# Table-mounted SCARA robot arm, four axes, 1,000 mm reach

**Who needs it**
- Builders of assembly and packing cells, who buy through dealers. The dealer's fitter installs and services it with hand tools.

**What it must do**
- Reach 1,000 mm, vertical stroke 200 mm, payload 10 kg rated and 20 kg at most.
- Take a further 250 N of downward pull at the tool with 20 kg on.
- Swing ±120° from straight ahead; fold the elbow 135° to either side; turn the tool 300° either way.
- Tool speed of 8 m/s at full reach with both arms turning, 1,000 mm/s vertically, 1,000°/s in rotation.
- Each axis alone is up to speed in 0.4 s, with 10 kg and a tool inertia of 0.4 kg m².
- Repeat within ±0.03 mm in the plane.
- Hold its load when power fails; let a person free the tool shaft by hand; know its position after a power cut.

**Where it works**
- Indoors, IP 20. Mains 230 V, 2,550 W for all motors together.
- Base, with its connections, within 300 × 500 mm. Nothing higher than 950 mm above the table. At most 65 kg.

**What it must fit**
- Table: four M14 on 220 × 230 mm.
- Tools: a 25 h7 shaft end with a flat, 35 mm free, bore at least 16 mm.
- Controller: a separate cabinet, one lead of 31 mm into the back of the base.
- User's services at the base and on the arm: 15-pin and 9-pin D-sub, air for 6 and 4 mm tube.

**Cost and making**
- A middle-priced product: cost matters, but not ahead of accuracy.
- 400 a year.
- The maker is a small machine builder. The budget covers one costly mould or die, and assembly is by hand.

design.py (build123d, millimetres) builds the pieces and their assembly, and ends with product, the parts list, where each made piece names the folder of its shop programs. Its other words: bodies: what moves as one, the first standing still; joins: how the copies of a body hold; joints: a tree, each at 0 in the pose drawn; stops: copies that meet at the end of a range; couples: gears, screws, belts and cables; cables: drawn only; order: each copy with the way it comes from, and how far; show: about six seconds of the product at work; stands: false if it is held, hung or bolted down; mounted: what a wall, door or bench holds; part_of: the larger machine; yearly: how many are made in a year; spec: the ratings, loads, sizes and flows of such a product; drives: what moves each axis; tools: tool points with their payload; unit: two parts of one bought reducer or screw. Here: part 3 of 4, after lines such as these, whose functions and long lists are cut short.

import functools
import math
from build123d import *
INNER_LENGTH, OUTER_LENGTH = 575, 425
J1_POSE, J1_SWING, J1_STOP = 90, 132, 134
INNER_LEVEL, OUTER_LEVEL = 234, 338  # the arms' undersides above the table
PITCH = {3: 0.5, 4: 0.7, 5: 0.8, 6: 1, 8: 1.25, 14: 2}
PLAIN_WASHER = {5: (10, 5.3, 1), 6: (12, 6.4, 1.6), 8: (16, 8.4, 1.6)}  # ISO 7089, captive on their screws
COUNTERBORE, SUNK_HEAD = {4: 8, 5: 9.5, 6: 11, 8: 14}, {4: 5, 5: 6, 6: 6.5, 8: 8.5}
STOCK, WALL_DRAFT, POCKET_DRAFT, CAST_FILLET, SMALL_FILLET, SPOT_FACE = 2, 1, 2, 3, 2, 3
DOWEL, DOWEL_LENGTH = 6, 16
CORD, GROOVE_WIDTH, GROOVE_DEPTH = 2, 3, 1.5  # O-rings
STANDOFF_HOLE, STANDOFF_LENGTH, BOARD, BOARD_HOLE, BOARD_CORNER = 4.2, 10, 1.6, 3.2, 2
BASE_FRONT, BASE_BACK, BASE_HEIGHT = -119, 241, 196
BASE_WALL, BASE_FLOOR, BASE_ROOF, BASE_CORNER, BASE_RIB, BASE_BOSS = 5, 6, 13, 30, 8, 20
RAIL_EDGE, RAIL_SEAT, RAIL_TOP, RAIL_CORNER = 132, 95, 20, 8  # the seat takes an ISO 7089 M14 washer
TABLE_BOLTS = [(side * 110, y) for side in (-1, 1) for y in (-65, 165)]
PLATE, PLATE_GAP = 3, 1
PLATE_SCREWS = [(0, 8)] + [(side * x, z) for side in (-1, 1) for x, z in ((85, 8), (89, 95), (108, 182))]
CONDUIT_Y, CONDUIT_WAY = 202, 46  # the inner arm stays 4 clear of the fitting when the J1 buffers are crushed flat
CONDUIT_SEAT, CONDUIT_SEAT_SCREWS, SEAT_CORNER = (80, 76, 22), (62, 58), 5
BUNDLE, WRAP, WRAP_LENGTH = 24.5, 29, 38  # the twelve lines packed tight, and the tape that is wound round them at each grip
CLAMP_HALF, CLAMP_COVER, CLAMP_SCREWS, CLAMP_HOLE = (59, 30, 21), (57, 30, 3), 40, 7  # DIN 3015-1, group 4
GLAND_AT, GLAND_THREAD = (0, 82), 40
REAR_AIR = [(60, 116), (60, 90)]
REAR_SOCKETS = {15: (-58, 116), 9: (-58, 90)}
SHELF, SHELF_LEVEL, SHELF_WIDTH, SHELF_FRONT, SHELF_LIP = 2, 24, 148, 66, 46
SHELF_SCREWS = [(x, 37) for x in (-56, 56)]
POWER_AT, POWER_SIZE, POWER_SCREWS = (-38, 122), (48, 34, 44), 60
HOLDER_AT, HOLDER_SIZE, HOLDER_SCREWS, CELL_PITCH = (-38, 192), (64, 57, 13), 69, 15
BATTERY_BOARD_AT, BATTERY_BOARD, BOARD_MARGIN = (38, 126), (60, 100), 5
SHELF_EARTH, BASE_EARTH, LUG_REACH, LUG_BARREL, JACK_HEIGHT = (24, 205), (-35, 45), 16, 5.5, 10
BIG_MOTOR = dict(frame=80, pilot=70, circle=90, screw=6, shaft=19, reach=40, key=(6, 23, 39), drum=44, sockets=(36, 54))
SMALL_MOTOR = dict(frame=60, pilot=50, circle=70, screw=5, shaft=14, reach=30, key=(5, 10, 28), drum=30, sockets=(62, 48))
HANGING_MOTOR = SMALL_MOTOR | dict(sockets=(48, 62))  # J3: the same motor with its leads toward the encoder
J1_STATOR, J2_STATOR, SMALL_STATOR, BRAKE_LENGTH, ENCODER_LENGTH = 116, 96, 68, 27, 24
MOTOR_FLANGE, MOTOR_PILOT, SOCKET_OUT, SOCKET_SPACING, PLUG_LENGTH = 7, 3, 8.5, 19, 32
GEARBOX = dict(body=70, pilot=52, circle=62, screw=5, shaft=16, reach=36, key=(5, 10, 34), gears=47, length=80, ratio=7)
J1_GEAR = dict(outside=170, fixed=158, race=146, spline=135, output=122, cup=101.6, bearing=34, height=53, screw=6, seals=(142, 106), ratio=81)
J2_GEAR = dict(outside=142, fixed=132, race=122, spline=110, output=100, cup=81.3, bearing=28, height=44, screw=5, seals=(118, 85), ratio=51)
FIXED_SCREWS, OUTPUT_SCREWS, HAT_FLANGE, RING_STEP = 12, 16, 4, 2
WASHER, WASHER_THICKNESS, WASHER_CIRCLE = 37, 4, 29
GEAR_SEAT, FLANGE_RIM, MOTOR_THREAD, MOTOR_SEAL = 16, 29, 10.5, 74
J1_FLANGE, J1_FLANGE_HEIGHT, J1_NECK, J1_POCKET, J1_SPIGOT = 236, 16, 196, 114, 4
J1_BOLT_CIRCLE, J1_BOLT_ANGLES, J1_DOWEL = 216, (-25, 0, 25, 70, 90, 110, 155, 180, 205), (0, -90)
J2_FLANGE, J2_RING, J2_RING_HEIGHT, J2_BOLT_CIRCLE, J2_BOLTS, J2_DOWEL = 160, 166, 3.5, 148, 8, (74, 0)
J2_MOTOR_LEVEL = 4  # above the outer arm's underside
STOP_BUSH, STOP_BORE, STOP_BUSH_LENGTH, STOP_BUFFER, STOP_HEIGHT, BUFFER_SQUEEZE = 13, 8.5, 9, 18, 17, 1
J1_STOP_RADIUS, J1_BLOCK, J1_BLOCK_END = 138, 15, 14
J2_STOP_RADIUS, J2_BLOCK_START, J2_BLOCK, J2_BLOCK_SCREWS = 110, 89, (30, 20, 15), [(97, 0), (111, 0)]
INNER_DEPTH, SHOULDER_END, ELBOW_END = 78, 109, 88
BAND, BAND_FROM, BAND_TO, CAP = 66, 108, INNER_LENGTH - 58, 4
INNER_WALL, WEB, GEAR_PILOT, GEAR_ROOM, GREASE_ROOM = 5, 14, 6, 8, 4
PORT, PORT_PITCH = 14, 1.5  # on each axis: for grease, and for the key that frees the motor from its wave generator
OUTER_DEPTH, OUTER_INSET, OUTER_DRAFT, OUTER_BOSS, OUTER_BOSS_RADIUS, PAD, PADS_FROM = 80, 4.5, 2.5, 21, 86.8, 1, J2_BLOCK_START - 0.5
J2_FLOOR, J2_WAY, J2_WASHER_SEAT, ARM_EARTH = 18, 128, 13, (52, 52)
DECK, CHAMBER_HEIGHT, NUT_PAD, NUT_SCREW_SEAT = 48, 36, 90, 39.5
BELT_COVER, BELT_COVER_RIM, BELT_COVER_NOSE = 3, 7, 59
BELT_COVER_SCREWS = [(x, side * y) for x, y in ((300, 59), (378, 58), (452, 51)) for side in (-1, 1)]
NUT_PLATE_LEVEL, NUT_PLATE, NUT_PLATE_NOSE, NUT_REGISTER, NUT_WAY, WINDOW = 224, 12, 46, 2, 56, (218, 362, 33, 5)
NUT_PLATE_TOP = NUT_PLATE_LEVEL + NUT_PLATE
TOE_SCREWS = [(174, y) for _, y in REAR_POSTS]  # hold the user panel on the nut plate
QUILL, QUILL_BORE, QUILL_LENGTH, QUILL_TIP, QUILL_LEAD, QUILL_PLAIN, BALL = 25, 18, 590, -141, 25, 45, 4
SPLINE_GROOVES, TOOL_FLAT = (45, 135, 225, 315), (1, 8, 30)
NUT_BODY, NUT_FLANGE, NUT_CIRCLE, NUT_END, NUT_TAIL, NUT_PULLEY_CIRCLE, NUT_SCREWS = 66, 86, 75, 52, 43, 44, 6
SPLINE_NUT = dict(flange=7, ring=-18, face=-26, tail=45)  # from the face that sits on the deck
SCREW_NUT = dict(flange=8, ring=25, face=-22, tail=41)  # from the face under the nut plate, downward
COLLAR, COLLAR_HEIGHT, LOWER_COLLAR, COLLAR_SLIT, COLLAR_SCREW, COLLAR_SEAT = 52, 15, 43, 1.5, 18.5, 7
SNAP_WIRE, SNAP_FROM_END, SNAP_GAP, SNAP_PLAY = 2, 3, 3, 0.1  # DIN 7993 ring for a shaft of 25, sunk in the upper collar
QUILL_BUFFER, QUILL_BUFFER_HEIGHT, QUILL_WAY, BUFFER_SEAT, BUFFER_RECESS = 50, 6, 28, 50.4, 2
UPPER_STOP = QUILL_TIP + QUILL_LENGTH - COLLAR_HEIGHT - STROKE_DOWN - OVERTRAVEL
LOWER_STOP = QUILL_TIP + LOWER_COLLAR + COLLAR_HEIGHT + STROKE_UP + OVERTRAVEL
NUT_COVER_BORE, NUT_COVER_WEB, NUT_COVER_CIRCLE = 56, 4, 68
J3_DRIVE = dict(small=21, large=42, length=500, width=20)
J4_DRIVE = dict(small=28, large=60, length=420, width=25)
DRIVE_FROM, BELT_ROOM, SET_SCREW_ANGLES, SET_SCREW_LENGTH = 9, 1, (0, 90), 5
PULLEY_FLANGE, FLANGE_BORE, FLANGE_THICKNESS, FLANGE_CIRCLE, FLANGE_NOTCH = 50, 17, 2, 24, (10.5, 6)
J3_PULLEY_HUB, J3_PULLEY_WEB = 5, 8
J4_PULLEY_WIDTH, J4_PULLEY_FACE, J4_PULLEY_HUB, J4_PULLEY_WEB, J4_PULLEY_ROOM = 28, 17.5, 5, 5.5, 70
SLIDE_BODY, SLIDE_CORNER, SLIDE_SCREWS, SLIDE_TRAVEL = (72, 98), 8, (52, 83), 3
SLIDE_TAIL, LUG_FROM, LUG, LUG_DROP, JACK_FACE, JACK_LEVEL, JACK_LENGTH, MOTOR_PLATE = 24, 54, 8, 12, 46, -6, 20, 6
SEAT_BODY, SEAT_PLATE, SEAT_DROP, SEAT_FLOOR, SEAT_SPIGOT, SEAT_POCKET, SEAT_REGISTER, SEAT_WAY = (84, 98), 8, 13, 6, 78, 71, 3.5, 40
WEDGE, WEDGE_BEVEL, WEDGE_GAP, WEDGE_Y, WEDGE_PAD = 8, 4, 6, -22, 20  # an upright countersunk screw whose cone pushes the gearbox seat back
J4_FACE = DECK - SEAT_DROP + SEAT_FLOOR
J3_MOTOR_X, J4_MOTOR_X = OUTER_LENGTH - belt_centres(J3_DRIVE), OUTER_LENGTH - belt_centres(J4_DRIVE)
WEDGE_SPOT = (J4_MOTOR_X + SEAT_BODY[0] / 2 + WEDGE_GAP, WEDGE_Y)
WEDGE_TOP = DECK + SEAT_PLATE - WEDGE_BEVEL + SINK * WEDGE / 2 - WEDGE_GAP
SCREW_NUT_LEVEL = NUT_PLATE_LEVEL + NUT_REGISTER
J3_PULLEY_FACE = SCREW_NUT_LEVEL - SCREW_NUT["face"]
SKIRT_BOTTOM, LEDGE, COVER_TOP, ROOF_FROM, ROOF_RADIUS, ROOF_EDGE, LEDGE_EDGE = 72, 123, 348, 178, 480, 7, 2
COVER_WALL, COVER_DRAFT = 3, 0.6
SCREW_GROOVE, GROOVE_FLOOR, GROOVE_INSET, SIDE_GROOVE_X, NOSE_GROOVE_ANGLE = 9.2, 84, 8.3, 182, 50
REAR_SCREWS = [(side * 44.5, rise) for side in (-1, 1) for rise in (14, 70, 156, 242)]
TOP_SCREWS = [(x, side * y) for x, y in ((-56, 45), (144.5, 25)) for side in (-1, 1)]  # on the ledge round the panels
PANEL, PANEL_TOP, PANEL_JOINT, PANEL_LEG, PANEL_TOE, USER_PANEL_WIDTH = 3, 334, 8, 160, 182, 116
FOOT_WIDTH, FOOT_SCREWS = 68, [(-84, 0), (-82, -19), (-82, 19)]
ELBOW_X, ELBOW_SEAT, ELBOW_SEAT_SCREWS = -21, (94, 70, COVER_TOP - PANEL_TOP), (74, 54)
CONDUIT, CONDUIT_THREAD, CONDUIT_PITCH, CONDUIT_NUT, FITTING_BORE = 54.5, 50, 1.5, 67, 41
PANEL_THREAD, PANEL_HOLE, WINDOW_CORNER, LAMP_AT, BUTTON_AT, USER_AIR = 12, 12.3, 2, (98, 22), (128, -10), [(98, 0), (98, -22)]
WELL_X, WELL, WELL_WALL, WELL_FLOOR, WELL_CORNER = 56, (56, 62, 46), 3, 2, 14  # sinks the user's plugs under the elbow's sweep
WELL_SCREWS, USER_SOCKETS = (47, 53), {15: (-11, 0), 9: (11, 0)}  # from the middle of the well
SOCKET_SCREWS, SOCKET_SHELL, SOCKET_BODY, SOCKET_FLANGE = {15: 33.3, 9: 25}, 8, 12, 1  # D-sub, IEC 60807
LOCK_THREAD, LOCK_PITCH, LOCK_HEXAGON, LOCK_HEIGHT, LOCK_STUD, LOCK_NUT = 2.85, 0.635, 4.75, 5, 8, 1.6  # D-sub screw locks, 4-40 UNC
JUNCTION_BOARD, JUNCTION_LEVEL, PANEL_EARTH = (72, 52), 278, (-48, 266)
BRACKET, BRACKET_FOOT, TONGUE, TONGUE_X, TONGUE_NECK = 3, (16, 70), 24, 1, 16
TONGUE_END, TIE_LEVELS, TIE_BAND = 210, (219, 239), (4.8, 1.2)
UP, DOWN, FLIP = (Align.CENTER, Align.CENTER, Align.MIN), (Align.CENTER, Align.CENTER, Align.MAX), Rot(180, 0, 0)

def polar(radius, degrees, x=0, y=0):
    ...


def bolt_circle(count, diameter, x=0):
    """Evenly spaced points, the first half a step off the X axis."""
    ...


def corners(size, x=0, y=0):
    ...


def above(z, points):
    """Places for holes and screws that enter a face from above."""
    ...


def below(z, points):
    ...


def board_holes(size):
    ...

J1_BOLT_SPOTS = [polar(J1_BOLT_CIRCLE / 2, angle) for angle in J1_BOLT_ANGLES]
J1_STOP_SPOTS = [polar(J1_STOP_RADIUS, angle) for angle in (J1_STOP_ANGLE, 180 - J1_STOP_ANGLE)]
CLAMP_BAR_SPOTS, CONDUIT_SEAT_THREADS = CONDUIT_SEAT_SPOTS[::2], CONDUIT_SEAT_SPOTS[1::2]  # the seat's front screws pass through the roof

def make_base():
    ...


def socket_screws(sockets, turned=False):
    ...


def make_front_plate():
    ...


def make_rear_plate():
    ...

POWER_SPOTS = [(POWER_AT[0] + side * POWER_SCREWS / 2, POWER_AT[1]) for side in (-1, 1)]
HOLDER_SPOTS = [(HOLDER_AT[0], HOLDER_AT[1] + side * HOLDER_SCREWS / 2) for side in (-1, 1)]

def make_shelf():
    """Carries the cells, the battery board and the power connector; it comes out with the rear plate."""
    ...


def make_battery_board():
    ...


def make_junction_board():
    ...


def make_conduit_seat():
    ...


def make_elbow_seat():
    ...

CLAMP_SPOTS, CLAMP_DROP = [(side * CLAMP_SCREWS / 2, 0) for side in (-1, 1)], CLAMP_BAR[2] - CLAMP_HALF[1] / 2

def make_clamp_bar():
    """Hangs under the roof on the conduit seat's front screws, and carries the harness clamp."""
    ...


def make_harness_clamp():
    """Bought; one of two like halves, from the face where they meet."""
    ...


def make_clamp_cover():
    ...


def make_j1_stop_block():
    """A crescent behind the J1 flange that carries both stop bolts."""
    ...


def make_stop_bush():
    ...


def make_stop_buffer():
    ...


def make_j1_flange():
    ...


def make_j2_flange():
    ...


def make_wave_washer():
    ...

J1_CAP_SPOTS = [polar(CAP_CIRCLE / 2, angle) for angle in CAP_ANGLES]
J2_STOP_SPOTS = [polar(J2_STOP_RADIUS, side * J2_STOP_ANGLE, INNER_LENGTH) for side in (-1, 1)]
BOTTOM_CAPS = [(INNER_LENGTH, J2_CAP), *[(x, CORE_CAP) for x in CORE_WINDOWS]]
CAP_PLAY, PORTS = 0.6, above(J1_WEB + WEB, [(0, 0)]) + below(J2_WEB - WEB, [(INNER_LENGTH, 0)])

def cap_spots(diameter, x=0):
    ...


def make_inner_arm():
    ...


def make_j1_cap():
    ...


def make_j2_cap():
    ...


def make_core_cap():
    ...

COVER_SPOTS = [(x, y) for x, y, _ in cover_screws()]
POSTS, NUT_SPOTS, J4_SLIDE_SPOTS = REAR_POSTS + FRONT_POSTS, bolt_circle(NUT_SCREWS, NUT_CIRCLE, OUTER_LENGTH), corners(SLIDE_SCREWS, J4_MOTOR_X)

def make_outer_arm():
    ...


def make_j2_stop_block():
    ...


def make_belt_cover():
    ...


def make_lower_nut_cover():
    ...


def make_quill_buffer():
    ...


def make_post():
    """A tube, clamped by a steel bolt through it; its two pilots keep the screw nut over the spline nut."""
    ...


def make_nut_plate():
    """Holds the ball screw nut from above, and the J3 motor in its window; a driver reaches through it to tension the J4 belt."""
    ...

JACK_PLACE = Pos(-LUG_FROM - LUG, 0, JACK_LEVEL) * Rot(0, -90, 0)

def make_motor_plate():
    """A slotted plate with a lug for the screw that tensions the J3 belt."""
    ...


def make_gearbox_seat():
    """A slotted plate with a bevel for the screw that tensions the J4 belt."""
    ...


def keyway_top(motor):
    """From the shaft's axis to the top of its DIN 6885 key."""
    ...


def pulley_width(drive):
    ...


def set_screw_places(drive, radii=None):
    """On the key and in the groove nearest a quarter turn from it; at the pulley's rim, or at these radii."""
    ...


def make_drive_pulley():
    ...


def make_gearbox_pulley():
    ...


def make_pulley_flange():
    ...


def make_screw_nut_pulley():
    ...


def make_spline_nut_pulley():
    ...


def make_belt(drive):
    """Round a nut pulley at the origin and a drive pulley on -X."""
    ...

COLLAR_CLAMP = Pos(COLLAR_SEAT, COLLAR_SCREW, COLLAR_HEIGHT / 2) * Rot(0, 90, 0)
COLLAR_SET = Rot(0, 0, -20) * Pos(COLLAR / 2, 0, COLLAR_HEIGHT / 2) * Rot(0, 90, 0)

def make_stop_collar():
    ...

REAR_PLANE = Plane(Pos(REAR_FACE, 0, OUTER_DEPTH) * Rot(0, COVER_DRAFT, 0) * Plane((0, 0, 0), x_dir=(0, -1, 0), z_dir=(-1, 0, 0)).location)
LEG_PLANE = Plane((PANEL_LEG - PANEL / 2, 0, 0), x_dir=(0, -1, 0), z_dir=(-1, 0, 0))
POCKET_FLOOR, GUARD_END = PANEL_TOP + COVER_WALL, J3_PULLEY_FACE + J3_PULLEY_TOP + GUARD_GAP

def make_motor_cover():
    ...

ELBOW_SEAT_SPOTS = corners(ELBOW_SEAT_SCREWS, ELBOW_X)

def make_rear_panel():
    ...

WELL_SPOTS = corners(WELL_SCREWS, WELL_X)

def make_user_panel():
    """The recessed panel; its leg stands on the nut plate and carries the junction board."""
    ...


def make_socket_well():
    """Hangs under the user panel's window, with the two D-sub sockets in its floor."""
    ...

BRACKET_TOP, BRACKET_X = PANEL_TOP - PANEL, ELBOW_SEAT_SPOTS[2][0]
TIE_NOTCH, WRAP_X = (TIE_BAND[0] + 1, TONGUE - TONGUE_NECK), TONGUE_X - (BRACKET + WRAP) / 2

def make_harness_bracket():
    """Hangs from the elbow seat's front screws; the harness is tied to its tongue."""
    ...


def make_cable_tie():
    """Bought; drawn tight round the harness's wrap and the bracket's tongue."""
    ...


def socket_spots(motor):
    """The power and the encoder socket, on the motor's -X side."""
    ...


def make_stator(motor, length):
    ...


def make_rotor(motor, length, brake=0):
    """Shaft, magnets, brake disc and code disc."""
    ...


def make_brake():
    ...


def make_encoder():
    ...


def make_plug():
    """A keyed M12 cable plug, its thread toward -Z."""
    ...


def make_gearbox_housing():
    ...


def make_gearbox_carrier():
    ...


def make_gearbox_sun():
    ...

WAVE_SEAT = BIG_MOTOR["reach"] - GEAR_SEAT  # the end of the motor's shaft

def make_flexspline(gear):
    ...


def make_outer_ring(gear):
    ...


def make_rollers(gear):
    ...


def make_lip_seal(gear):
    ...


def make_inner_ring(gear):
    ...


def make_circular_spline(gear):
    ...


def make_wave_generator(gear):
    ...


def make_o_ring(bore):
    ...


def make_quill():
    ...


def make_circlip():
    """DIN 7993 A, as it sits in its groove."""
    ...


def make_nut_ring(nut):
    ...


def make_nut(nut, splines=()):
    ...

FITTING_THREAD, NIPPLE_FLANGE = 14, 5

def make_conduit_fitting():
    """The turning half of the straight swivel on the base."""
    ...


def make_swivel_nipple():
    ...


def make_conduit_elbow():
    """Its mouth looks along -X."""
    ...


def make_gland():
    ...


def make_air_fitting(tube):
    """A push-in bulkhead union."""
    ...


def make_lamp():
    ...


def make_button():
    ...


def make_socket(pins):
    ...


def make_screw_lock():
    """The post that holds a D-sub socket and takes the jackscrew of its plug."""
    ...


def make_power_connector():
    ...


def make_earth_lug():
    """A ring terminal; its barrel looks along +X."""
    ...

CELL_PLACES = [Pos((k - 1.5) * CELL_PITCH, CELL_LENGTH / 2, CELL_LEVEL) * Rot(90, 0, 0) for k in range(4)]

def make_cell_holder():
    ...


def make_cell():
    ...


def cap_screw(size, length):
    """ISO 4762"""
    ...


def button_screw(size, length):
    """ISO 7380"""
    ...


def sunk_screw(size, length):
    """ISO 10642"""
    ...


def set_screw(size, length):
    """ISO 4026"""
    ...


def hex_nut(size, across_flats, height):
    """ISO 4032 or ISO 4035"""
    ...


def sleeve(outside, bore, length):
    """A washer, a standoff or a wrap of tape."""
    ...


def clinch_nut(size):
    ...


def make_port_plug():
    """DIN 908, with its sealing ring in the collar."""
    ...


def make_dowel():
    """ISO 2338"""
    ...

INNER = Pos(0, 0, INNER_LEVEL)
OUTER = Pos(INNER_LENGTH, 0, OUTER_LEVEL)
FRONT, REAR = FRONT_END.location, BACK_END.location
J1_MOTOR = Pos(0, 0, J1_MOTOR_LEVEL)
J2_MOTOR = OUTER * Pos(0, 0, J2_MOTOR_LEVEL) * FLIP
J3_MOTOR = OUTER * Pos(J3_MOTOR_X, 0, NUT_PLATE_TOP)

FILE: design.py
J4_GEARBOX = OUTER * Pos(J4_MOTOR_X, 0, J4_FACE) * FLIP
J4_MOTOR = J4_GEARBOX * Pos(0, 0, -GEARBOX["length"])
J1_CASE, J2_CASE, J4_CASE = J1_MOTOR * Rot(0, 0, -90), J2_MOTOR * Rot(0, 0, 180), J4_MOTOR * Rot(0, 0, 90)  # turned so that the sockets are reached
J3_SHAFT = J3_MOTOR * Rot(0, 0, 180 / J3_DRIVE["small"])  # the pulley has an odd number of teeth
J1_UNIT, J2_UNIT = J1_MOTOR * Pos(0, 0, GEAR_SEAT), J2_MOTOR * Pos(0, 0, GEAR_SEAT)
J3_SLIDE, J4_SLIDE = J3_MOTOR, OUTER * Pos(J4_MOTOR_X, 0, DECK)
NOSE = OUTER * Pos(OUTER_LENGTH, 0, 0)
SCREW_NUT_AT, SPLINE_NUT_AT = NOSE * Pos(0, 0, SCREW_NUT_LEVEL) * FLIP, NOSE * Pos(0, 0, DECK)
J3_PULLEY, J4_PULLEY = NOSE * Pos(0, 0, J3_PULLEY_FACE), SPLINE_NUT_AT * Pos(0, 0, SPLINE_NUT["face"]) * FLIP
DRIVE_PULLEYS = [shaft * Pos(0, 0, DRIVE_FROM) for shaft in (J3_SHAFT, J4_GEARBOX)]
PULLEY_FACES = [pulley * face for pulley, drive in zip(DRIVE_PULLEYS, (J3_DRIVE, J4_DRIVE)) for face in (FLIP, Pos(0, 0, pulley_width(drive)))]
SET_SCREWS = [
    pulley * place * Pos(0, 0, SET_SCREW_LENGTH)
    for pulley, drive, motor in zip(DRIVE_PULLEYS, (J3_DRIVE, J4_DRIVE), (SMALL_MOTOR, GEARBOX))
    for place in set_screw_places(drive, (keyway_top(motor), motor["shaft"] / 2))
]
SLIDE_WASHERS = [slide * place for slide, top in ((J3_SLIDE, MOTOR_PLATE), (J4_SLIDE, SEAT_PLATE)) for place in above(top, corners(SLIDE_SCREWS))]
COLLARS = [NOSE * Pos(0, 0, QUILL_TIP + z) for z in (LOWER_COLLAR, QUILL_LENGTH - COLLAR_HEIGHT)]
STOPS = above(BASE_HEIGHT + J1_BLOCK, J1_STOP_SPOTS) + below(INNER_LEVEL, [(J1_STOP_RADIUS, 0)]) + above(INNER_LEVEL + INNER_DEPTH, J2_STOP_SPOTS)
CAP_PLACES = [INNER * Pos(x, 0, CAP) * FLIP for x, _ in BOTTOM_CAPS]
PANEL_FACE, LEG = OUTER * Pos(0, 0, PANEL_TOP), OUTER * LEG_PLANE.location
REAR_FITTINGS = REAR * Pos(0, 0, PLATE)
WELL_PLACE = PANEL_FACE * Pos(WELL_X, 0, -PANEL - WELL[2])
SOCKETS = {pins: [REAR_FITTINGS * Pos(REAR_SOCKETS[pins]), WELL_PLACE * Pos(*USER_SOCKETS[pins], WELL_FLOOR) * Rot(0, 0, 90)] for pins in (15, 9)}
AIR_FITTINGS = [[REAR_FITTINGS * Pos(rear), PANEL_FACE * Pos(user)] for rear, user in zip(REAR_AIR, USER_AIR)]
BATTERY_BOARD_PLACE = Pos(*BATTERY_BOARD_AT, SHELF_LEVEL - SHELF + STANDOFF_LENGTH)
JUNCTION_BOARD_PLACE = LEG * Pos(0, JUNCTION_LEVEL, STANDOFF_LENGTH - PANEL)
BOARD_SPOTS = [place * Pos(spot) for place, size in ((BATTERY_BOARD_PLACE, BATTERY_BOARD), (JUNCTION_BOARD_PLACE, JUNCTION_BOARD)) for spot in board_holes(size)]
EARTHS = [Pos(*SHELF_EARTH, SHELF_LEVEL), LEG * Pos(PANEL_EARTH) * Rot(0, 0, -90), Pos(*BASE_EARTH, BASE_FLOOR) * Rot(0, 0, -90), OUTER * Pos(*ARM_EARTH, J2_FLOOR + STOCK) * Rot(0, 0, -45)]
CONDUIT_FOOT = Pos(0, CONDUIT_Y, BASE_HEIGHT + CONDUIT_SEAT[2])
CLAMP_LEVEL = BASE_HEIGHT - BASE_ROOF - CLAMP_DROP
CLAMP = Pos(0, CONDUIT_Y - BASE_BACK, CLAMP_LEVEL) * REAR
BASE_WRAP, ARM_WRAP = Pos(0, CONDUIT_Y, CLAMP_LEVEL - WRAP_LENGTH / 2), OUTER * Pos(WRAP_X, 0, TONGUE_END)


def conduit_heading(j1=0, j2=0):
    """From the conduit's foot to its elbow, with J1 and J2 turned so far from the pose as drawn."""
    x, y = polar(ELBOW_X, j1 + j2, *polar(INNER_LENGTH, j1))
    return (math.degrees(math.atan2(y - CONDUIT_Y, x)) - J1_POSE) % 360 + J1_POSE - 360


ELBOW = OUTER * Pos(ELBOW_X, 0, COVER_TOP)


def plug_places(case, motor):
    back, mouth = motor["sockets"]
    return [case * Pos(*spot, -mouth) * (FLIP if mouth > back else Rot()) for spot in socket_spots(motor)]


PLUGS = plug_places(J1_CASE, BIG_MOTOR) + plug_places(J2_CASE, BIG_MOTOR) + plug_places(J3_MOTOR, HANGING_MOTOR) + plug_places(J4_CASE, SMALL_MOTOR)


def fit(piece, places, on=Location()):
    """Copies of one piece."""
    return [on * place * piece for place in places]


if __name__ == "__main__":
    small_rotor, encoder, nipple = make_rotor(SMALL_MOTOR, SMALL_STATOR, BRAKE_LENGTH), make_encoder(), make_swivel_nipple()
    screw_lock, lock_nut = make_screw_lock(), hex_nut(LOCK_THREAD, LOCK_HEXAGON, LOCK_NUT)
    assembly = Compound(children=[
        make_base(),  # Base-1
        *fit(cap_screw(14, RAIL_TOP), above(RAIL_TOP, TABLE_BOLTS)),  # Table bolt
        FRONT * make_front_plate(),  # Front plate-1
        REAR * make_rear_plate(),  # Rear plate-1
        *fit(cap_screw(5, 12), [end * place for end in (FRONT, REAR) for place in above(PLATE, PLATE_SCREWS)]),  # Plate screw
        make_shelf(),  # Shelf-1
        *fit(clinch_nut(4), below(SHELF_LEVEL - SHELF, [*POWER_SPOTS, SHELF_EARTH]) + [REAR * place for place in below(-SHELF, SHELF_SCREWS)]),  # Shelf nut
        *fit(clinch_nut(3), below(SHELF_LEVEL - SHELF, HOLDER_SPOTS)),  # Holder nut
        *fit(button_screw(4, 8), above(PLATE, SHELF_SCREWS), REAR),  # Shelf screw
        Pos(*POWER_AT, SHELF_LEVEL) * make_power_connector(),  # Power connector-1
        *fit(cap_screw(4, 8), above(SHELF_LEVEL + 4, POWER_SPOTS)),  # Connector screw
        Pos(*HOLDER_AT, SHELF_LEVEL) * make_cell_holder(),  # Cell holder-1
        *fit(make_cell(), CELL_PLACES, Pos(*HOLDER_AT, SHELF_LEVEL)),  # Cell
        *fit(cap_screw(3, 6), above(SHELF_LEVEL + 2, HOLDER_SPOTS)),  # Holder screw
        BATTERY_BOARD_PLACE * make_battery_board(),  # Battery board-1
        JUNCTION_BOARD_PLACE * make_junction_board(),  # Junction board-1
        *fit(sleeve(STANDOFF_HOLE, 3, STANDOFF_LENGTH), [spot * Pos(0, 0, -STANDOFF_LENGTH) for spot in BOARD_SPOTS]),  # Standoff
        *fit(cap_screw(3, 6), [spot * Pos(0, 0, BOARD) for spot in BOARD_SPOTS]),  # Board screw
        *fit(make_earth_lug(), EARTHS),  # Earth lug
        *fit(cap_screw(4, 6), [spot * Pos(0, 0, 0.8) for spot in EARTHS]),  # Earth screw
        REAR_FITTINGS * Pos(GLAND_AT) * make_gland(),  # Gland-1
        REAR * Pos(*GLAND_AT, -6) * hex_nut(GLAND_THREAD, 50, 6),  # Gland nut-1
        *fit(make_socket(15), SOCKETS[15]),  # Socket 15-pin
        *fit(make_socket(9), SOCKETS[9]),  # Socket 9-pin
        *fit(screw_lock, above(SOCKET_FLANGE, socket_screws(REAR_SOCKETS)), REAR_FITTINGS),  # Socket screw
        *fit(screw_lock, above(WELL_FLOOR + SOCKET_FLANGE, socket_screws(USER_SOCKETS, True)), WELL_PLACE),  # Socket screw
        *fit(lock_nut, below(0, socket_screws(REAR_SOCKETS)), REAR),  # Socket nut
        *fit(lock_nut, below(0, socket_screws(USER_SOCKETS, True)), WELL_PLACE),  # Socket nut
        *fit(make_air_fitting(6), AIR_FITTINGS[0]),  # Air fitting 6
        *fit(make_air_fitting(4), AIR_FITTINGS[1]),  # Air fitting 4
        PANEL_FACE * Pos(LAMP_AT) * make_lamp(),  # Status lamp-1
        PANEL_FACE * Pos(BUTTON_AT) * make_button(),  # Brake release button-1
        *fit(hex_nut(PANEL_THREAD, 18, 6), below(0, REAR_AIR), REAR),  # Panel nut
        *fit(hex_nut(PANEL_THREAD, 18, 6), below(-PANEL, [*USER_AIR, LAMP_AT, BUTTON_AT]), PANEL_FACE),  # Panel nut
        Pos(0, CONDUIT_Y, BASE_HEIGHT) * make_conduit_seat(),  # Conduit seat-1
        *fit(cap_screw(5, 25), above(CONDUIT_FOOT.position.Z - SUNK_HEAD[5], CONDUIT_SEAT_THREADS)),  # Conduit seat screw
        *fit(cap_screw(5, 40), above(CONDUIT_FOOT.position.Z - SUNK_HEAD[5], CLAMP_BAR_SPOTS)),  # Clamp bar screw
        Pos(0, CLAMP_BAR_SPOTS[0][1], BASE_HEIGHT - BASE_ROOF) * make_clamp_bar(),  # Clamp bar-1

        *fit(make_harness_clamp(), [FLIP, Rot()], CLAMP),  # Harness clamp
        CLAMP * Pos(0, 0, CLAMP_HALF[2]) * make_clamp_cover(),  # Clamp cover-1
        *fit(cap_screw(6, 55), above(CLAMP_HALF[2] + CLAMP_COVER[2], CLAMP_SPOTS), CLAMP),  # Clamp screw
        *fit(sleeve(WRAP, BUNDLE, WRAP_LENGTH), [BASE_WRAP, ARM_WRAP]),  # Harness wrap
        CONDUIT_FOOT * nipple,  # Fitting nipple-1
        CONDUIT_FOOT * make_conduit_fitting(),  # Conduit fitting-1
        Pos(0, 0, BASE_HEIGHT) * make_j1_stop_block(),  # J1 stop block-1
        *fit(make_stop_bush(), STOPS),  # Stop bush
        *fit(make_stop_buffer(), STOPS[:3]),  # J1 buffer
        *fit(make_stop_buffer(), STOPS[3:]),  # J2 buffer
        *fit(cap_screw(8, 40), [stop * Pos(0, 0, STOP_BUSH_LENGTH) for stop in STOPS[:2]]),  # Base stop screw
        STOPS[2] * Pos(0, 0, STOP_BUSH_LENGTH) * cap_screw(8, 25),  # J1 stop screw-1
        *fit(cap_screw(8, 25), [stop * Pos(0, 0, STOP_BUSH_LENGTH) for stop in STOPS[3:]]),  # J2 stop screw
        *fit(make_dowel(), [Pos(*J1_DOWEL, BASE_HEIGHT + 6 - DOWEL_LENGTH), OUTER * Pos(*J2_DOWEL, J2_MOTOR_LEVEL - 6)]),  # Dowel
        J1_MOTOR * make_j1_flange(),  # J1 flange-1
        *fit(cap_screw(8, 20), above(BASE_HEIGHT + J1_FLANGE_HEIGHT - SUNK_HEAD[8], J1_BOLT_SPOTS)),  # J1 flange screw
        J1_CASE * make_stator(BIG_MOTOR, J1_STATOR),  # J1 stator-1
        J1_MOTOR * make_rotor(BIG_MOTOR, J1_STATOR),  # J1 rotor-1
        J1_MOTOR * Pos(0, 0, -J1_STATOR) * encoder,  # J1 encoder-1
        J1_UNIT * make_flexspline(J1_GEAR),  # J1 flexspline-1
        J1_UNIT * make_outer_ring(J1_GEAR),  # J1 outer ring-1
        J1_UNIT * make_rollers(J1_GEAR),  # J1 crossed rollers-1
        J1_UNIT * make_lip_seal(J1_GEAR),  # J1 lip seal-1
        J1_UNIT * make_inner_ring(J1_GEAR),  # J1 inner ring-1
        J1_UNIT * make_circular_spline(J1_GEAR),  # J1 circular spline-1
        J1_UNIT * make_wave_generator(J1_GEAR),  # J1 wave generator-1
        J1_UNIT * Pos(0, 0, CORD / 2 - GROOVE_DEPTH) * make_o_ring(J1_GEAR["seals"][0]),  # J1 flange O-ring-1
        J1_UNIT * Pos(0, 0, J1_GEAR["height"] + GROOVE_DEPTH - CORD / 2) * make_o_ring(J1_GEAR["seals"][1]),  # J1 output O-ring-1
        *fit(cap_screw(6, 45), above(J1_GEAR["bearing"], bolt_circle(FIXED_SCREWS, J1_GEAR["fixed"])), J1_UNIT),  # J1 bearing screw
        *fit(sleeve(*PLAIN_WASHER[6]), above(J1_GEAR["height"] + WEB, bolt_circle(OUTPUT_SCREWS, J1_GEAR["output"])), J1_UNIT),  # J1 output washer
        *fit(cap_screw(6, 45), above(J1_GEAR["height"] + WEB + PLAIN_WASHER[6][2], bolt_circle(OUTPUT_SCREWS, J1_GEAR["output"])), J1_UNIT),  # J1 output screw
        INNER * make_inner_arm(),  # Inner arm-1
        *fit(make_port_plug(), PORTS, INNER),  # Port plug
        INNER * Pos(0, 0, INNER_DEPTH - CAP) * make_j1_cap(),  # J1 cap-1
        *fit(sunk_screw(4, 12), above(INNER_DEPTH, J1_CAP_SPOTS), INNER),  # J1 cap screw
        CAP_PLACES[0] * make_j2_cap(),  # J2 cap-1
        *fit(make_core_cap(), CAP_PLACES[1:]),  # Core cap
        *fit(sunk_screw(4, 12), [place for x, diameter in BOTTOM_CAPS for place in below(0, cap_spots(diameter, x))], INNER),  # Bottom cap screw
        J2_MOTOR * make_j2_flange(),  # J2 flange-1
        *fit(sleeve(*PLAIN_WASHER[6]), above(J2_FLOOR, bolt_circle(J2_BOLTS, J2_BOLT_CIRCLE)), OUTER),  # J2 flange washer
        *fit(cap_screw(6, 25), above(J2_FLOOR + PLAIN_WASHER[6][2], bolt_circle(J2_BOLTS, J2_BOLT_CIRCLE)), OUTER),  # J2 flange screw
        J2_CASE * make_stator(BIG_MOTOR, J2_STATOR),  # J2 stator-1
        J2_MOTOR * make_rotor(BIG_MOTOR, J2_STATOR),  # J2 rotor-1
        J2_MOTOR * Pos(0, 0, -J2_STATOR) * encoder,  # J2 encoder-1
        J2_UNIT * make_flexspline(J2_GEAR),  # J2 flexspline-1
        J2_UNIT * make_outer_ring(J2_GEAR),  # J2 outer ring-1
        J2_UNIT * make_rollers(J2_GEAR),  # J2 crossed rollers-1
        J2_UNIT * make_lip_seal(J2_GEAR),  # J2 lip seal-1
        J2_UNIT * make_inner_ring(J2_GEAR),  # J2 inner ring-1
        J2_UNIT * make_circular_spline(J2_GEAR),  # J2 circular spline-1
        J2_UNIT * make_wave_generator(J2_GEAR),  # J2 wave generator-1
        J2_UNIT * Pos(0, 0, CORD / 2 - GROOVE_DEPTH) * make_o_ring(J2_GEAR["seals"][0]),  # J2 flange O-ring-1
        J2_UNIT * Pos(0, 0, J2_GEAR["height"] + GROOVE_DEPTH - CORD / 2) * make_o_ring(J2_GEAR["seals"][1]),  # J2 output O-ring-1
        *fit(cap_screw(5, 40), above(J2_GEAR["bearing"], bolt_circle(FIXED_SCREWS, J2_GEAR["fixed"])), J2_UNIT),  # J2 bearing screw
        *fit(sleeve(*PLAIN_WASHER[5]), above(J2_GEAR["height"] + WEB, bolt_circle(OUTPUT_SCREWS, J2_GEAR["output"])), J2_UNIT),  # J2 output washer
        *fit(cap_screw(5, 40), above(J2_GEAR["height"] + WEB + PLAIN_WASHER[5][2], bolt_circle(OUTPUT_SCREWS, J2_GEAR["output"])), J2_UNIT),  # J2 output screw
        *fit(cap_screw(6, 16), [motor * place for motor in (J1_MOTOR, J2_MOTOR) for place in below(-MOTOR_FLANGE, bolt_circle(4, BIG_MOTOR["circle"]))]),  # Arm motor screw
        *fit(make_o_ring(MOTOR_SEAL), [motor * Pos(0, 0, GROOVE_DEPTH - CORD / 2) for motor in (J1_MOTOR, J2_MOTOR)]),  # Motor O-ring
        *fit(make_wave_washer(), [unit * Pos(0, 0, WAVE_SEAT) for unit in (J1_UNIT, J2_UNIT)]),  # Wave generator washer
        *fit(cap_screw(6, 16), [unit * Pos(0, 0, WAVE_SEAT + WASHER_THICKNESS) for unit in (J1_UNIT, J2_UNIT)]),  # Shaft screw
        *fit(cap_screw(3, 10), [unit * place for unit in (J1_UNIT, J2_UNIT) for place in above(WAVE_SEAT + WASHER_THICKNESS, bolt_circle(3, WASHER_CIRCLE))]),  # Washer screw
        OUTER * make_outer_arm(),  # Outer arm-1
        OUTER * FLIP * make_j2_stop_block(),  # J2 stop block-1
        *fit(cap_screw(6, 20), below(SUNK_HEAD[6] - J2_BLOCK[2], J2_BLOCK_SCREWS), OUTER),  # Stop block screw
        *fit(make_post(), above(OUTER_DEPTH, POSTS), OUTER),  # Post
        OUTER * Pos(0, 0, NUT_PLATE_LEVEL) * make_nut_plate(),  # Nut plate-1
        *fit(sleeve(*PLAIN_WASHER[8]), above(NUT_PLATE_TOP, POSTS), OUTER),  # Post washer
        *fit(cap_screw(8, 180), above(NUT_PLATE_TOP + PLAIN_WASHER[8][2], POSTS), OUTER),  # Post screw
        NOSE * Pos(0, 0, QUILL_TIP) * make_quill(),  # Quill-1
        SCREW_NUT_AT * make_nut_ring(SCREW_NUT),  # Screw nut bearing-1
        SCREW_NUT_AT * make_nut(SCREW_NUT),  # Screw nut-1
        SPLINE_NUT_AT * make_nut_ring(SPLINE_NUT),  # Spline nut bearing-1
        SPLINE_NUT_AT * make_nut(SPLINE_NUT, SPLINE_GROOVES),  # Spline nut-1
        *fit(cap_screw(5, 16), above(NUT_PLATE_TOP, NUT_SPOTS) + below(NUT_SCREW_SEAT, NUT_SPOTS), OUTER),  # Nut screw
        J3_PULLEY * make_screw_nut_pulley(),  # Screw nut pulley-1
        *fit(cap_screw(5, 16), above(J3_PULLEY_WEB, bolt_circle(NUT_SCREWS, NUT_PULLEY_CIRCLE)), J3_PULLEY),  # J3 pulley screw
        J4_PULLEY * make_spline_nut_pulley(),  # Spline nut pulley-1
        *fit(cap_screw(5, 12), above(J4_PULLEY_WEB, bolt_circle(NUT_SCREWS, NUT_PULLEY_CIRCLE)), J4_PULLEY),  # J4 pulley screw
        *fit(make_stop_collar(), COLLARS),  # Stop collar
        *fit(cap_screw(5, 20), [collar * COLLAR_CLAMP for collar in COLLARS]),  # Collar screw
        *fit(set_screw(5, 12), [collar * COLLAR_SET * Pos(0, 0, (QUILL - COLLAR) / 2 + 12) for collar in COLLARS]),  # Collar set screw
        NOSE * Pos(0, 0, QUILL_TIP + QUILL_LENGTH - SNAP_FROM_END) * make_circlip(),  # Circlip-1
        *fit(make_quill_buffer(), [Pos(0, 0, LOWER_STOP), Pos(0, 0, UPPER_STOP - QUILL_BUFFER_HEIGHT)], NOSE),  # Quill buffer
        J3_SLIDE * make_motor_plate(),  # J3 motor plate-1
        J3_MOTOR * make_stator(HANGING_MOTOR, SMALL_STATOR),  # J3 stator-1
        J3_SHAFT * small_rotor,  # J3 rotor-1
        J3_MOTOR * Pos(0, 0, -SMALL_STATOR) * make_brake(),  # J3 brake-1
        J3_MOTOR * Pos(0, 0, -SMALL_STATOR - BRAKE_LENGTH) * encoder,  # J3 encoder-1
        *fit(cap_screw(5, 12), below(-MOTOR_FLANGE, bolt_circle(4, SMALL_MOTOR["circle"])), J3_MOTOR),  # J3 motor screw
        J4_SLIDE * make_gearbox_seat(),  # J4 gearbox seat-1
        J4_GEARBOX * make_gearbox_housing(),  # Gearbox housing-1
        J4_GEARBOX * make_gearbox_carrier(),  # Gearbox carrier-1
        J4_GEARBOX * make_gearbox_sun(),  # Gearbox sun-1
        *fit(sunk_screw(5, 16), above(SEAT_FLOOR, bolt_circle(4, GEARBOX["circle"])), J4_GEARBOX),  # Gearbox screw
        J4_CASE * make_stator(SMALL_MOTOR, SMALL_STATOR),  # J4 stator-1
        J4_MOTOR * small_rotor,  # J4 rotor-1
        J4_MOTOR * Pos(0, 0, -SMALL_STATOR) * make_brake(),  # J4 brake-1
        J4_MOTOR * Pos(0, 0, -SMALL_STATOR - BRAKE_LENGTH) * encoder,  # J4 encoder-1
        *fit(cap_screw(5, 16), below(-MOTOR_FLANGE, bolt_circle(4, SMALL_MOTOR["circle"])), J4_MOTOR),  # J4 motor screw
        *fit(make_plug(), PLUGS[::2]),  # Power plug
        *fit(make_plug(), PLUGS[1::2]),  # Encoder plug
        *fit(sleeve(*PLAIN_WASHER[5]), SLIDE_WASHERS),  # Slide washer
        *fit(cap_screw(5, 20), [washer * Pos(0, 0, PLAIN_WASHER[5][2]) for washer in SLIDE_WASHERS]),  # Slide screw
        J3_SLIDE * JACK_PLACE * Pos(0, 0, JACK_LENGTH + JACK_FACE - LUG_FROM - LUG) * cap_screw(5, JACK_LENGTH),  # Jack screw-1
        J3_SLIDE * JACK_PLACE * hex_nut(5, 8, 2.5),  # Jack nut-1
        OUTER * Pos(*WEDGE_SPOT, WEDGE_TOP) * sunk_screw(WEDGE, 20),  # Wedge screw-1
        DRIVE_PULLEYS[0] * make_drive_pulley(),  # Drive pulley-1
        DRIVE_PULLEYS[1] * make_gearbox_pulley(),  # Gearbox pulley-1
        *fit(set_screw(4, SET_SCREW_LENGTH), SET_SCREWS),  # Pulley set screw
        *fit(make_pulley_flange(), PULLEY_FACES),  # Pulley flange
        *fit(button_screw(3, 8), [face * place for face in PULLEY_FACES for place in above(FLANGE_THICKNESS, bolt_circle(3, FLANGE_CIRCLE))]),  # Pulley flange screw
        NOSE * Pos(0, 0, NUT_PLATE_TOP + DRIVE_FROM + BELT_ROOM) * make_belt(J3_DRIVE),  # J3 belt-1
        NOSE * Pos(0, 0, J4_FACE - DRIVE_FROM - BELT_ROOM - J4_DRIVE["width"]) * make_belt(J4_DRIVE),  # J4 belt-1
        OUTER * FLIP * make_belt_cover(),  # Belt cover-1
        *fit(button_screw(4, 10), below(-BELT_COVER, BELT_COVER_SCREWS), OUTER),  # Belt cover screw
        NOSE * Pos(0, 0, -BELT_COVER) * make_lower_nut_cover(),  # Lower nut cover-1
        *fit(button_screw(4, 10), above(0, bolt_circle(4, NUT_COVER_CIRCLE)), NOSE),  # Nut cover screw
        OUTER * make_rear_panel(),  # Rear panel-1
        *fit(clinch_nut(4), below(PANEL_TOP - PANEL, ELBOW_SEAT_SPOTS[:2] + TOP_SCREWS[:2]) + [REAR_PLANE.location * place for place in below(-COVER_WALL - PANEL, REAR_SCREWS)], OUTER),  # Rear panel nut
        *fit(cap_screw(4, 10), above(OUTER_DEPTH + PANEL, FOOT_SCREWS), OUTER),  # Panel foot screw
        OUTER * make_user_panel(),  # User panel-1
        *fit(clinch_nut(4), below(-PANEL, TOP_SCREWS[2:]), PANEL_FACE),  # User panel nut
        *fit(cap_screw(5, 12), above(NUT_PLATE_TOP + PANEL, TOE_SCREWS), OUTER),  # Panel toe screw
        WELL_PLACE * make_socket_well(),  # Socket well-1
        *fit(button_screw(3, 8), above(0, WELL_SPOTS), PANEL_FACE),  # Well screw
        LEG * Pos(*PANEL_EARTH, -PANEL) * FLIP * clinch_nut(4),  # Earth nut-1
        OUTER * make_harness_bracket(),  # Harness bracket-1
        *fit(clinch_nut(4), below(BRACKET_TOP - BRACKET, ELBOW_SEAT_SPOTS[2:]), OUTER),  # Bracket nut
        *fit(make_cable_tie(), [Pos(0, 0, z) for z in TIE_LEVELS], OUTER),  # Cable tie
        PANEL_FACE * Pos(ELBOW_X, 0) * make_elbow_seat(),  # Elbow seat-1
        *fit(cap_screw(4, 20), above(COVER_TOP - SUNK_HEAD[4], ELBOW_SEAT_SPOTS), OUTER),  # Elbow seat screw
        ELBOW * nipple,  # Elbow nipple-1
        ELBOW * make_conduit_elbow(),  # Conduit elbow-1
        OUTER * make_motor_cover(),  # Motor cover-1
        *fit(cap_screw(4, 12), above(GROOVE_FLOOR, COVER_SPOTS), OUTER),  # Skirt screw
        *fit(button_screw(4, 10), above(0, REAR_SCREWS), OUTER * REAR_PLANE.location),  # Cover screw
        *fit(button_screw(4, 10), above(POCKET_FLOOR, TOP_SCREWS), OUTER),  # Cover screw
    ])


# The product


def copies(name, first, last=None):
    return [f"{name}-{k}" for k in range(first, (last or first) + 1)]


def one(*names):
    return [f"{name}-1" for name in names]


def spot(place, *point):
    return [round(v, 2) for v in (place * Pos(*point)).position]


def made(folder, material, finish, **more):
    return {"folder": folder, "material": material, "finish": finish, **more}


def bought(name, material, finish, grams, **more):
    return {"bought": name, "material": material, "finish": finish, "grams": grams, **more}


def thread(size, start, end, male=False, pitch=None):
    return {"male": male, "d": size, "pitch": pitch or PITCH[size], "from": list(start), "to": list(end)}


def threads(size, points, z0, z1, pitch=None):
    return [thread(size, (x, y, z0), (x, y, z1), pitch=pitch) for x, y in points]


def stem(size, length, pitch):
    return [thread(size, (0, 0, 0), (0, 0, -length), True, pitch)]


def servo(axis, name, motor, stator, rotor, brake=0):
    back, mouth = motor["sockets"]
    parts = {
        f"{axis} stator": bought(name, "steel", "#2b2b2d paint", stator, threads=threads(PANEL_THREAD, socket_spots(motor), -mouth, -mouth + math.copysign(10, mouth - back), 1)),
        f"{axis} rotor": bought(name, "steel", "steel", rotor, threads=[] if brake else threads(6, [(0, 0)], motor["reach"], motor["reach"] - 18)),
        f"{axis} encoder": bought(name, "PBT-GF30", "#8c1d1d plastic", 110),
    }
    return parts | ({f"{axis} brake": bought(name, "steel", "#55575a paint", brake)} if brake else {})


def reducer(axis, name, gear, grams):
    top = gear["bearing"] + RING_STEP
    shares = {"flexspline": 0.08, "outer ring": 0.26, "crossed rollers": 0.013, "inner ring": 0.32, "circular spline": 0.15, "wave generator": 0.172}
    parts = {f"{axis} {part}": bought(name, "steel", "steel", round(grams * share)) for part, share in shares.items()}
    parts[f"{axis} inner ring"]["threads"] = threads(gear["screw"], bolt_circle(OUTPUT_SCREWS, gear["output"]), top, top - 17)
    parts[f"{axis} wave generator"]["threads"] = threads(3, bolt_circle(3, WASHER_CIRCLE), WAVE_SEAT, WAVE_SEAT - 9)
    parts[f"{axis} lip seal"] = bought(name, "rubber NBR", "black rubber", round(grams * 0.005))
    return parts | {f"{axis} {side} O-ring": {"bought": f"ORING {bore}x{CORD}", "material": "rubber NBR"} for side, bore in zip(("flange", "output"), gear["seals"])}


ARM_PAINT, CAST, BAR, SHEET = "#c5c8be paint", "aluminium A356", "aluminium 6061-T6", "aluminium 5052-H32"  # the foundry treats the castings to T6 before they are milled
STEEL, TURNED, STAINLESS_BAR = "mild steel S235", "free-cutting steel 11SMnPb30", "stainless steel 303"
QUILL_SET = "ball screw spline 2525, hollow, 590 long, with ring groove, rotary screw nut and spline nut, their flanges tapped M5"
PLANETARY = "planetary gearbox 70, 7:1, 40 N m, 1050 N radial at mid-shaft"
SWIVEL = "swivel elbow for corrugated conduit 54.5, M50 x 1.5"
FOOT_SWIVEL = "straight swivel fitting for corrugated conduit 54.5, M50 x 1.5"
SCREWS = {  # those in the joints, the drives and the stops are set with threadlocker
    "ISO4762 M8x180": ["Post screw"],
    "ISO4762 M8x40": ["Base stop screw"],
    "ISO4762 M8x25": ["J1 stop screw", "J2 stop screw"],
    "ISO4762 M8x20": ["J1 flange screw"],
    "ISO4762 M6x55": ["Clamp screw"],
    "ISO4762 M6x45": ["J1 bearing screw", "J1 output screw"],
    "ISO4762 M6x25": ["J2 flange screw"],
    "ISO4762 M6x20": ["Stop block screw"],
    "ISO4762 M6x16": ["Arm motor screw", "Shaft screw"],
    "ISO4762 M5x40": ["J2 bearing screw", "J2 output screw", "Clamp bar screw"],
    "ISO4762 M5x25": ["Conduit seat screw"],
    "ISO4762 M5x20": ["Collar screw", "Jack screw", "Slide screw"],
    "ISO4762 M5x16": ["Nut screw", "J3 pulley screw", "J4 motor screw"],
    "ISO4762 M5x12": ["Plate screw", "J4 pulley screw", "J3 motor screw", "Panel toe screw"],
    "ISO4762 M4x20": ["Elbow seat screw"],
    "ISO4762 M4x12": ["Skirt screw"],
    "ISO4762 M4x10": ["Panel foot screw"],
    "ISO4762 M4x8": ["Connector screw"],
    "ISO4762 M4x6": ["Earth screw"],
    "ISO4762 M3x10": ["Washer screw"],
    "ISO4762 M3x6": ["Holder screw", "Board screw"],
    "ISO7380 M4x10": ["Belt cover screw", "Nut cover screw", "Cover screw"],
    "ISO7380 M4x8": ["Shelf screw"],
    "ISO7380 M3x8": ["Pulley flange screw", "Well screw"],
    "ISO10642 M8x20": ["Wedge screw"],
    "ISO10642 M5x16": ["Gearbox screw"],
    "ISO10642 M4x12": ["J1 cap screw", "Bottom cap screw"],
    "ISO4026 M5x12": ["Collar set screw"],
    "ISO4026 M4x5": ["Pulley set screw"],
    "ISO4035 M12x1": ["Panel nut"],
    "ISO4035 M5": ["Jack nut"],
    "CLINCH M4": ["Shelf nut", "Rear panel nut", "User panel nut", "Earth nut", "Bracket nut"],
    "CLINCH M3": ["Holder nut"],
    "ISO7089 M8": ["Post washer"],
    "ISO7089 M6": ["J1 output washer", "J2 flange washer"],
    "ISO7089 M5": ["J2 output washer", "Slide washer"],
    "ISO2338 6x16": ["Dowel"],
    "STANDOFF M3x10": ["Standoff"],
}
BRIGHT_SCREWS = ("Plate screw", "Shelf screw", "Well screw", "J2 stop screw", "Skirt screw", "Cover screw", "Panel foot screw", "Elbow seat screw", "Earth screw", "Board screw", "Connector screw", "Panel nut")
PIECES = {
    "Base": made("base", CAST, ARM_PAINT),
    "Front plate": made("front_plate", SHEET, "aluminium"),
    "Rear plate": made("rear_plate", SHEET, "aluminium"),
    "Shelf": made("shelf", "galvanised steel DX51D", "zinc steel"),
    "Battery board": made("battery_board", "FR4", "green plastic"),
    "Junction board": made("junction_board", "FR4", "green plastic"),
    "Conduit seat": made("conduit_seat", BAR, "aluminium", threads=threads(CONDUIT_THREAD, [(0, 0)], CONDUIT_SEAT[2], 0, CONDUIT_PITCH)),
    "Elbow seat": made("elbow_seat", BAR, "aluminium", threads=threads(CONDUIT_THREAD, [(0, 0)], ELBOW_SEAT[2], 0, CONDUIT_PITCH)),
    "Clamp bar": made("clamp_bar", BAR, "aluminium"),
    "J1 stop block": made("j1_stop_block", BAR, "#1d1d1f paint"),
    "J2 stop block": made("j2_stop_block", STEEL, "blackened steel"),
    "Stop bush": made("stop_bush", TURNED, "zinc steel"),
    "J1 buffer": made("stop_buffer", "TPU", "#242426 plastic"),
    "J2 buffer": made("stop_buffer", "TPU", "#cfd1ca plastic"),
    "J1 flange": made("j1_flange", BAR, "#1d1d1f paint"),
    "J2 flange": made("j2_flange", BAR, "aluminium"),
    "Wave generator washer": made("wave_washer", STEEL, "blackened steel"),
    "Inner arm": made("inner_arm", CAST, ARM_PAINT),
    "J1 cap": made("j1_cap", SHEET, ARM_PAINT),
    "J2 cap": made("j2_cap", SHEET, ARM_PAINT),
    "Core cap": made("core_cap", SHEET, ARM_PAINT),
    "Outer arm": made("outer_arm", CAST, ARM_PAINT),
    "Post": made("post", BAR, "aluminium"),
    "Nut plate": made("nut_plate", BAR, "aluminium"),
    "J3 motor plate": made("motor_plate", STEEL, "blackened steel"),
    "J4 gearbox seat": made("gearbox_seat", BAR, "aluminium"),
    "Screw nut pulley": made("screw_nut_pulley", BAR, "aluminium"),
    "Spline nut pulley": made("spline_nut_pulley", BAR, "aluminium"),
    "Drive pulley": made("drive_pulley", BAR, "aluminium"),
    "Gearbox pulley": made("gearbox_pulley", BAR, "aluminium"),
    "Pulley flange": made("pulley_flange", SHEET, "aluminium"),
    "Stop collar": made("stop_collar", STAINLESS_BAR, "stainless steel"),
    "Quill buffer": made("quill_buffer", "TPU", "#cfd1ca plastic"),
    "Belt cover": made("belt_cover", SHEET, "#4a4c4a paint"),
    "Lower nut cover": made("lower_nut_cover", BAR, "#c2c3c6 paint"),
    "Rear panel": made("rear_panel", SHEET, "aluminium"),
    "User panel": made("user_panel", SHEET, "aluminium"),
    "Socket well": made("socket_well", BAR, "aluminium"),
    "Harness bracket": made("harness_bracket", "galvanised steel DX51D", "zinc steel"),
    "Motor cover": made("motor_cover", "ABS V0", "#f5f5f8 plastic"),
    **servo("J1", "AC servo motor 80, 200 V 1 kW 3.18 N m, with 23-bit absolute encoder and shaft seal", BIG_MOTOR, 2200, 690),
    **servo("J2", "AC servo motor 80, 200 V 750 W 2.39 N m, with 23-bit absolute encoder and shaft seal", BIG_MOTOR, 1750, 560),
    **servo("J3", "AC servo motor 60, 200 V 400 W 1.27 N m, with 24 V spring brake 1.5 N m and 23-bit absolute encoder, leads to the rear", HANGING_MOTOR, 880, 270, 340),
    **servo("J4", "AC servo motor 60, 200 V 400 W 1.27 N m, with 24 V spring brake 1.5 N m and 23-bit absolute encoder, leads to the shaft", SMALL_MOTOR, 880, 270, 340),
    **reducer("J1", "strain wave reducer, hat type, size 40, 80:1, with crossed roller bearing", J1_GEAR, 5100),
    **reducer("J2", "strain wave reducer, hat type, size 32, 50:1, with crossed roller bearing", J2_GEAR, 2940),
    "Gearbox housing": bought(PLANETARY, "steel", "aluminium", 920, threads=threads(GEARBOX["screw"], bolt_circle(4, GEARBOX["circle"]), 0, -12) + threads(5, bolt_circle(4, SMALL_MOTOR["circle"]), -GEARBOX["length"], 12 - GEARBOX["length"])),
    "Gearbox carrier": bought(PLANETARY, "steel", "steel", 440),
    "Gearbox sun": bought(PLANETARY, "steel", "steel", 80),
    "Quill": bought(QUILL_SET, "bearing steel 100Cr6", "chrome", 1020),
    "Screw nut bearing": bought(QUILL_SET, "bearing steel 100Cr6", "steel", 360, threads=threads(5, bolt_circle(NUT_SCREWS, NUT_CIRCLE), 0, SCREW_NUT["flange"])),
    "Screw nut": bought(QUILL_SET, "bearing steel 100Cr6", "steel", 570, threads=threads(5, bolt_circle(NUT_SCREWS, NUT_PULLEY_CIRCLE), SCREW_NUT["face"], SCREW_NUT["face"] + 10)),
    "Spline nut bearing": bought(QUILL_SET, "bearing steel 100Cr6", "steel", 330, threads=threads(5, bolt_circle(NUT_SCREWS, NUT_CIRCLE), 0, SPLINE_NUT["flange"])),
    "Spline nut": bought(QUILL_SET, "bearing steel 100Cr6", "steel", 570, threads=threads(5, bolt_circle(NUT_SCREWS, NUT_PULLEY_CIRCLE), SPLINE_NUT["face"], SPLINE_NUT["face"] + 10)),
    "Circlip": bought("round wire circlip DIN 7993 A 25", "spring steel", "steel", 2),
    "J3 belt": bought("toothed belt {width} AT5/{length}, with steel cords".format(**J3_DRIVE), "TPU", "#8d8f8c plastic", 34),
    "J4 belt": bought("toothed belt {width} AT5/{length}, high-strength grade, with steel cords".format(**J4_DRIVE), "TPU", "#8d8f8c plastic", 38),
    "Motor O-ring": {"bought": f"ORING {MOTOR_SEAL}x{CORD}", "material": "rubber NBR"},
    "Port plug": bought("screw plug DIN 908 M14 x 1.5, with NBR sealing ring", "steel", "zinc steel", 17, threads=stem(PORT, 12, PORT_PITCH)),
    "Power plug": bought("M12 cable plug, S-coded, 3 poles and earth, shielded, 630 V 16 A", "PA6", "#202020 plastic", 18, threads=stem(PANEL_THREAD, 8, 1)),
    "Encoder plug": bought("M12 cable plug, A-coded, 8 poles, shielded, 30 V 2 A", "PA6", "#202020 plastic", 18, threads=stem(PANEL_THREAD, 8, 1)),
    "Cable tie": bought("cable tie 200 x 4.8, 220 N", "PA6", "#202020 plastic", 1),
    "Harness wrap": bought("self-fusing silicone tape, 38 wide, wound in five layers", "silicone", "black rubber", 8),
    "Harness clamp": bought("hose and cable clamp DIN 3015-1, group 4, half with smooth bore 28", "PP", "#2f7d4a plastic", 16),
    "Clamp cover": bought("cover plate for DIN 3015-1, group 4", "steel", "zinc steel", 38),
    "Fitting nipple": bought(FOOT_SWIVEL, "PA6", "#1b1b1b plastic", 20, threads=stem(CONDUIT_THREAD, FITTING_THREAD, CONDUIT_PITCH)),
    "Conduit fitting": bought(FOOT_SWIVEL, "PA6", "#1b1b1b plastic", 45),
    "Elbow nipple": bought(SWIVEL, "PA6", "#1b1b1b plastic", 20, threads=stem(CONDUIT_THREAD, FITTING_THREAD, CONDUIT_PITCH)),
    "Conduit elbow": bought(SWIVEL, "PA6", "#1b1b1b plastic", 125),
    "Gland": bought("EMC cable gland M40 x 1.5, nickel-plated brass, with a contact spring for the braid", "brass", "chrome", 260, threads=stem(GLAND_THREAD, 12, 1.5)),
    "Gland nut": bought("lock nut M40 x 1.5, nickel-plated brass", "brass", "chrome", 40, threads=threads(GLAND_THREAD, [(0, 0)], 0, 6, 1.5)),

    "Air fitting 6": bought("push-in bulkhead union for 6 mm tube, M12 x 1, 10 bar", "brass", "chrome", 20, threads=stem(PANEL_THREAD, 18, 1)),
    "Air fitting 4": bought("push-in bulkhead union for 4 mm tube, M12 x 1, 10 bar", "brass", "chrome", 22, threads=stem(PANEL_THREAD, 18, 1)),
    "Status lamp": bought("LED panel lamp 24 V 20 mA, amber, M12 x 1", "PC", "#d99a3c plastic", 9, threads=stem(PANEL_THREAD, 20, 1)),
    "Brake release button": bought("push button 24 V 2 A, normally open, M12 x 1", "PA6", "#202020 plastic", 10, threads=stem(PANEL_THREAD, 20, 1)),
    "Socket 15-pin": bought("D-sub socket DA-15, crimp contacts, 30 V 1 A", "steel", "zinc steel", 11),
    "Socket 9-pin": bought("D-sub socket DE-9, crimp contacts, 30 V 1 A", "steel", "zinc steel", 8),
    "Socket screw": bought("D-sub female screw lock 4-40 UNC", "brass", "chrome", 1, threads=stem(LOCK_THREAD, LOCK_STUD, LOCK_PITCH) + threads(LOCK_THREAD, [(0, 0)], LOCK_HEIGHT, 1, LOCK_PITCH)),
    "Socket nut": bought("small pattern nut 4-40 UNC", "steel", "zinc steel", 0.2, threads=threads(LOCK_THREAD, [(0, 0)], 0, LOCK_NUT, LOCK_PITCH)),
    "Power connector": bought("keyed, latching plug and socket in shielding shells with braid clamps, 24 crimp contacts, 250 V 16 A", "aluminium", "aluminium", 130),
    "Cell holder": bought("holder for 4 AA cells in parallel, with blocking diodes and lead", "PP", "#202020 plastic", 20),
    "Cell": bought("primary cell ER14505, AA, 3.6 V 2.6 Ah", "steel", "#5b4a9e plastic", 18),
    "Earth lug": bought("ring terminal M4 with locking teeth, for one or two wires of 2.5 mm2", "copper", "zinc steel", 1),
    "Table bolt": {"bought": "ISO4762 M14x20", "hosted": True},  # M14x45 at 70 N m; the 25 that go into the table are left off
    **{name: {"bought": standard, **({"finish": "zinc steel"} if name in BRIGHT_SCREWS else {})} for standard, names in SCREWS.items() for name in names},
}


def reducer_parts(axis):
    return one(*[f"{axis} {part}" for part in ("flexspline", "outer ring", "crossed rollers", "lip seal", "inner ring", "circular spline", "wave generator")])


def motor_parts(axis):
    return one(*[name for part in ("stator", "rotor", "brake", "encoder") if (name := f"{axis} {part}") in PIECES])


SMALL_PULLEYS = one("Drive pulley", "Gearbox pulley")


def drive_pulley(k):
    return [SMALL_PULLEYS[k - 1], *copies("Pulley set screw", 2 * k - 1, 2 * k), *copies("Pulley flange", 2 * k - 1, 2 * k), *copies("Pulley flange screw", 6 * k - 5, 6 * k)]


def wave_drive(k):
    return [*one(f"J{k} rotor", f"J{k} wave generator"), f"Wave generator washer-{k}", f"Shaft screw-{k}", *copies("Washer screw", 3 * k - 2, 3 * k)]


CLINCHED = [("Shelf nut", 5, "Shelf"), ("Holder nut", 2, "Shelf"), ("Rear panel nut", 12, "Rear panel"), ("User panel nut", 2, "User panel"), ("Earth nut", 1, "User panel"), ("Bracket nut", 2, "Harness bracket")]
BUFFERS = copies("J1 buffer", 1, 3) + copies("J2 buffer", 1, 2)
BODIES = {
    "base": one("Base"),
    "inner arm": [
        *one("Inner arm", "J1 cap", "J2 cap"), *one(*[f"{axis} {part}" for axis in ("J1", "J2") for part in ("inner ring", "circular spline", "output O-ring")]),
        *copies("J1 output screw", 1, 16), *copies("J2 output screw", 1, 16), *copies("J1 cap screw", 1, 8), *copies("Core cap", 1, 2), *copies("Bottom cap screw", 1, 18), *copies("Port plug", 1, 2),
        *copies("J1 output washer", 1, 16), *copies("J2 output washer", 1, 16), *copies("Stop bush", 3, 5), *BUFFERS[2:], "J1 stop screw-1", *copies("J2 stop screw", 1, 2),
    ],
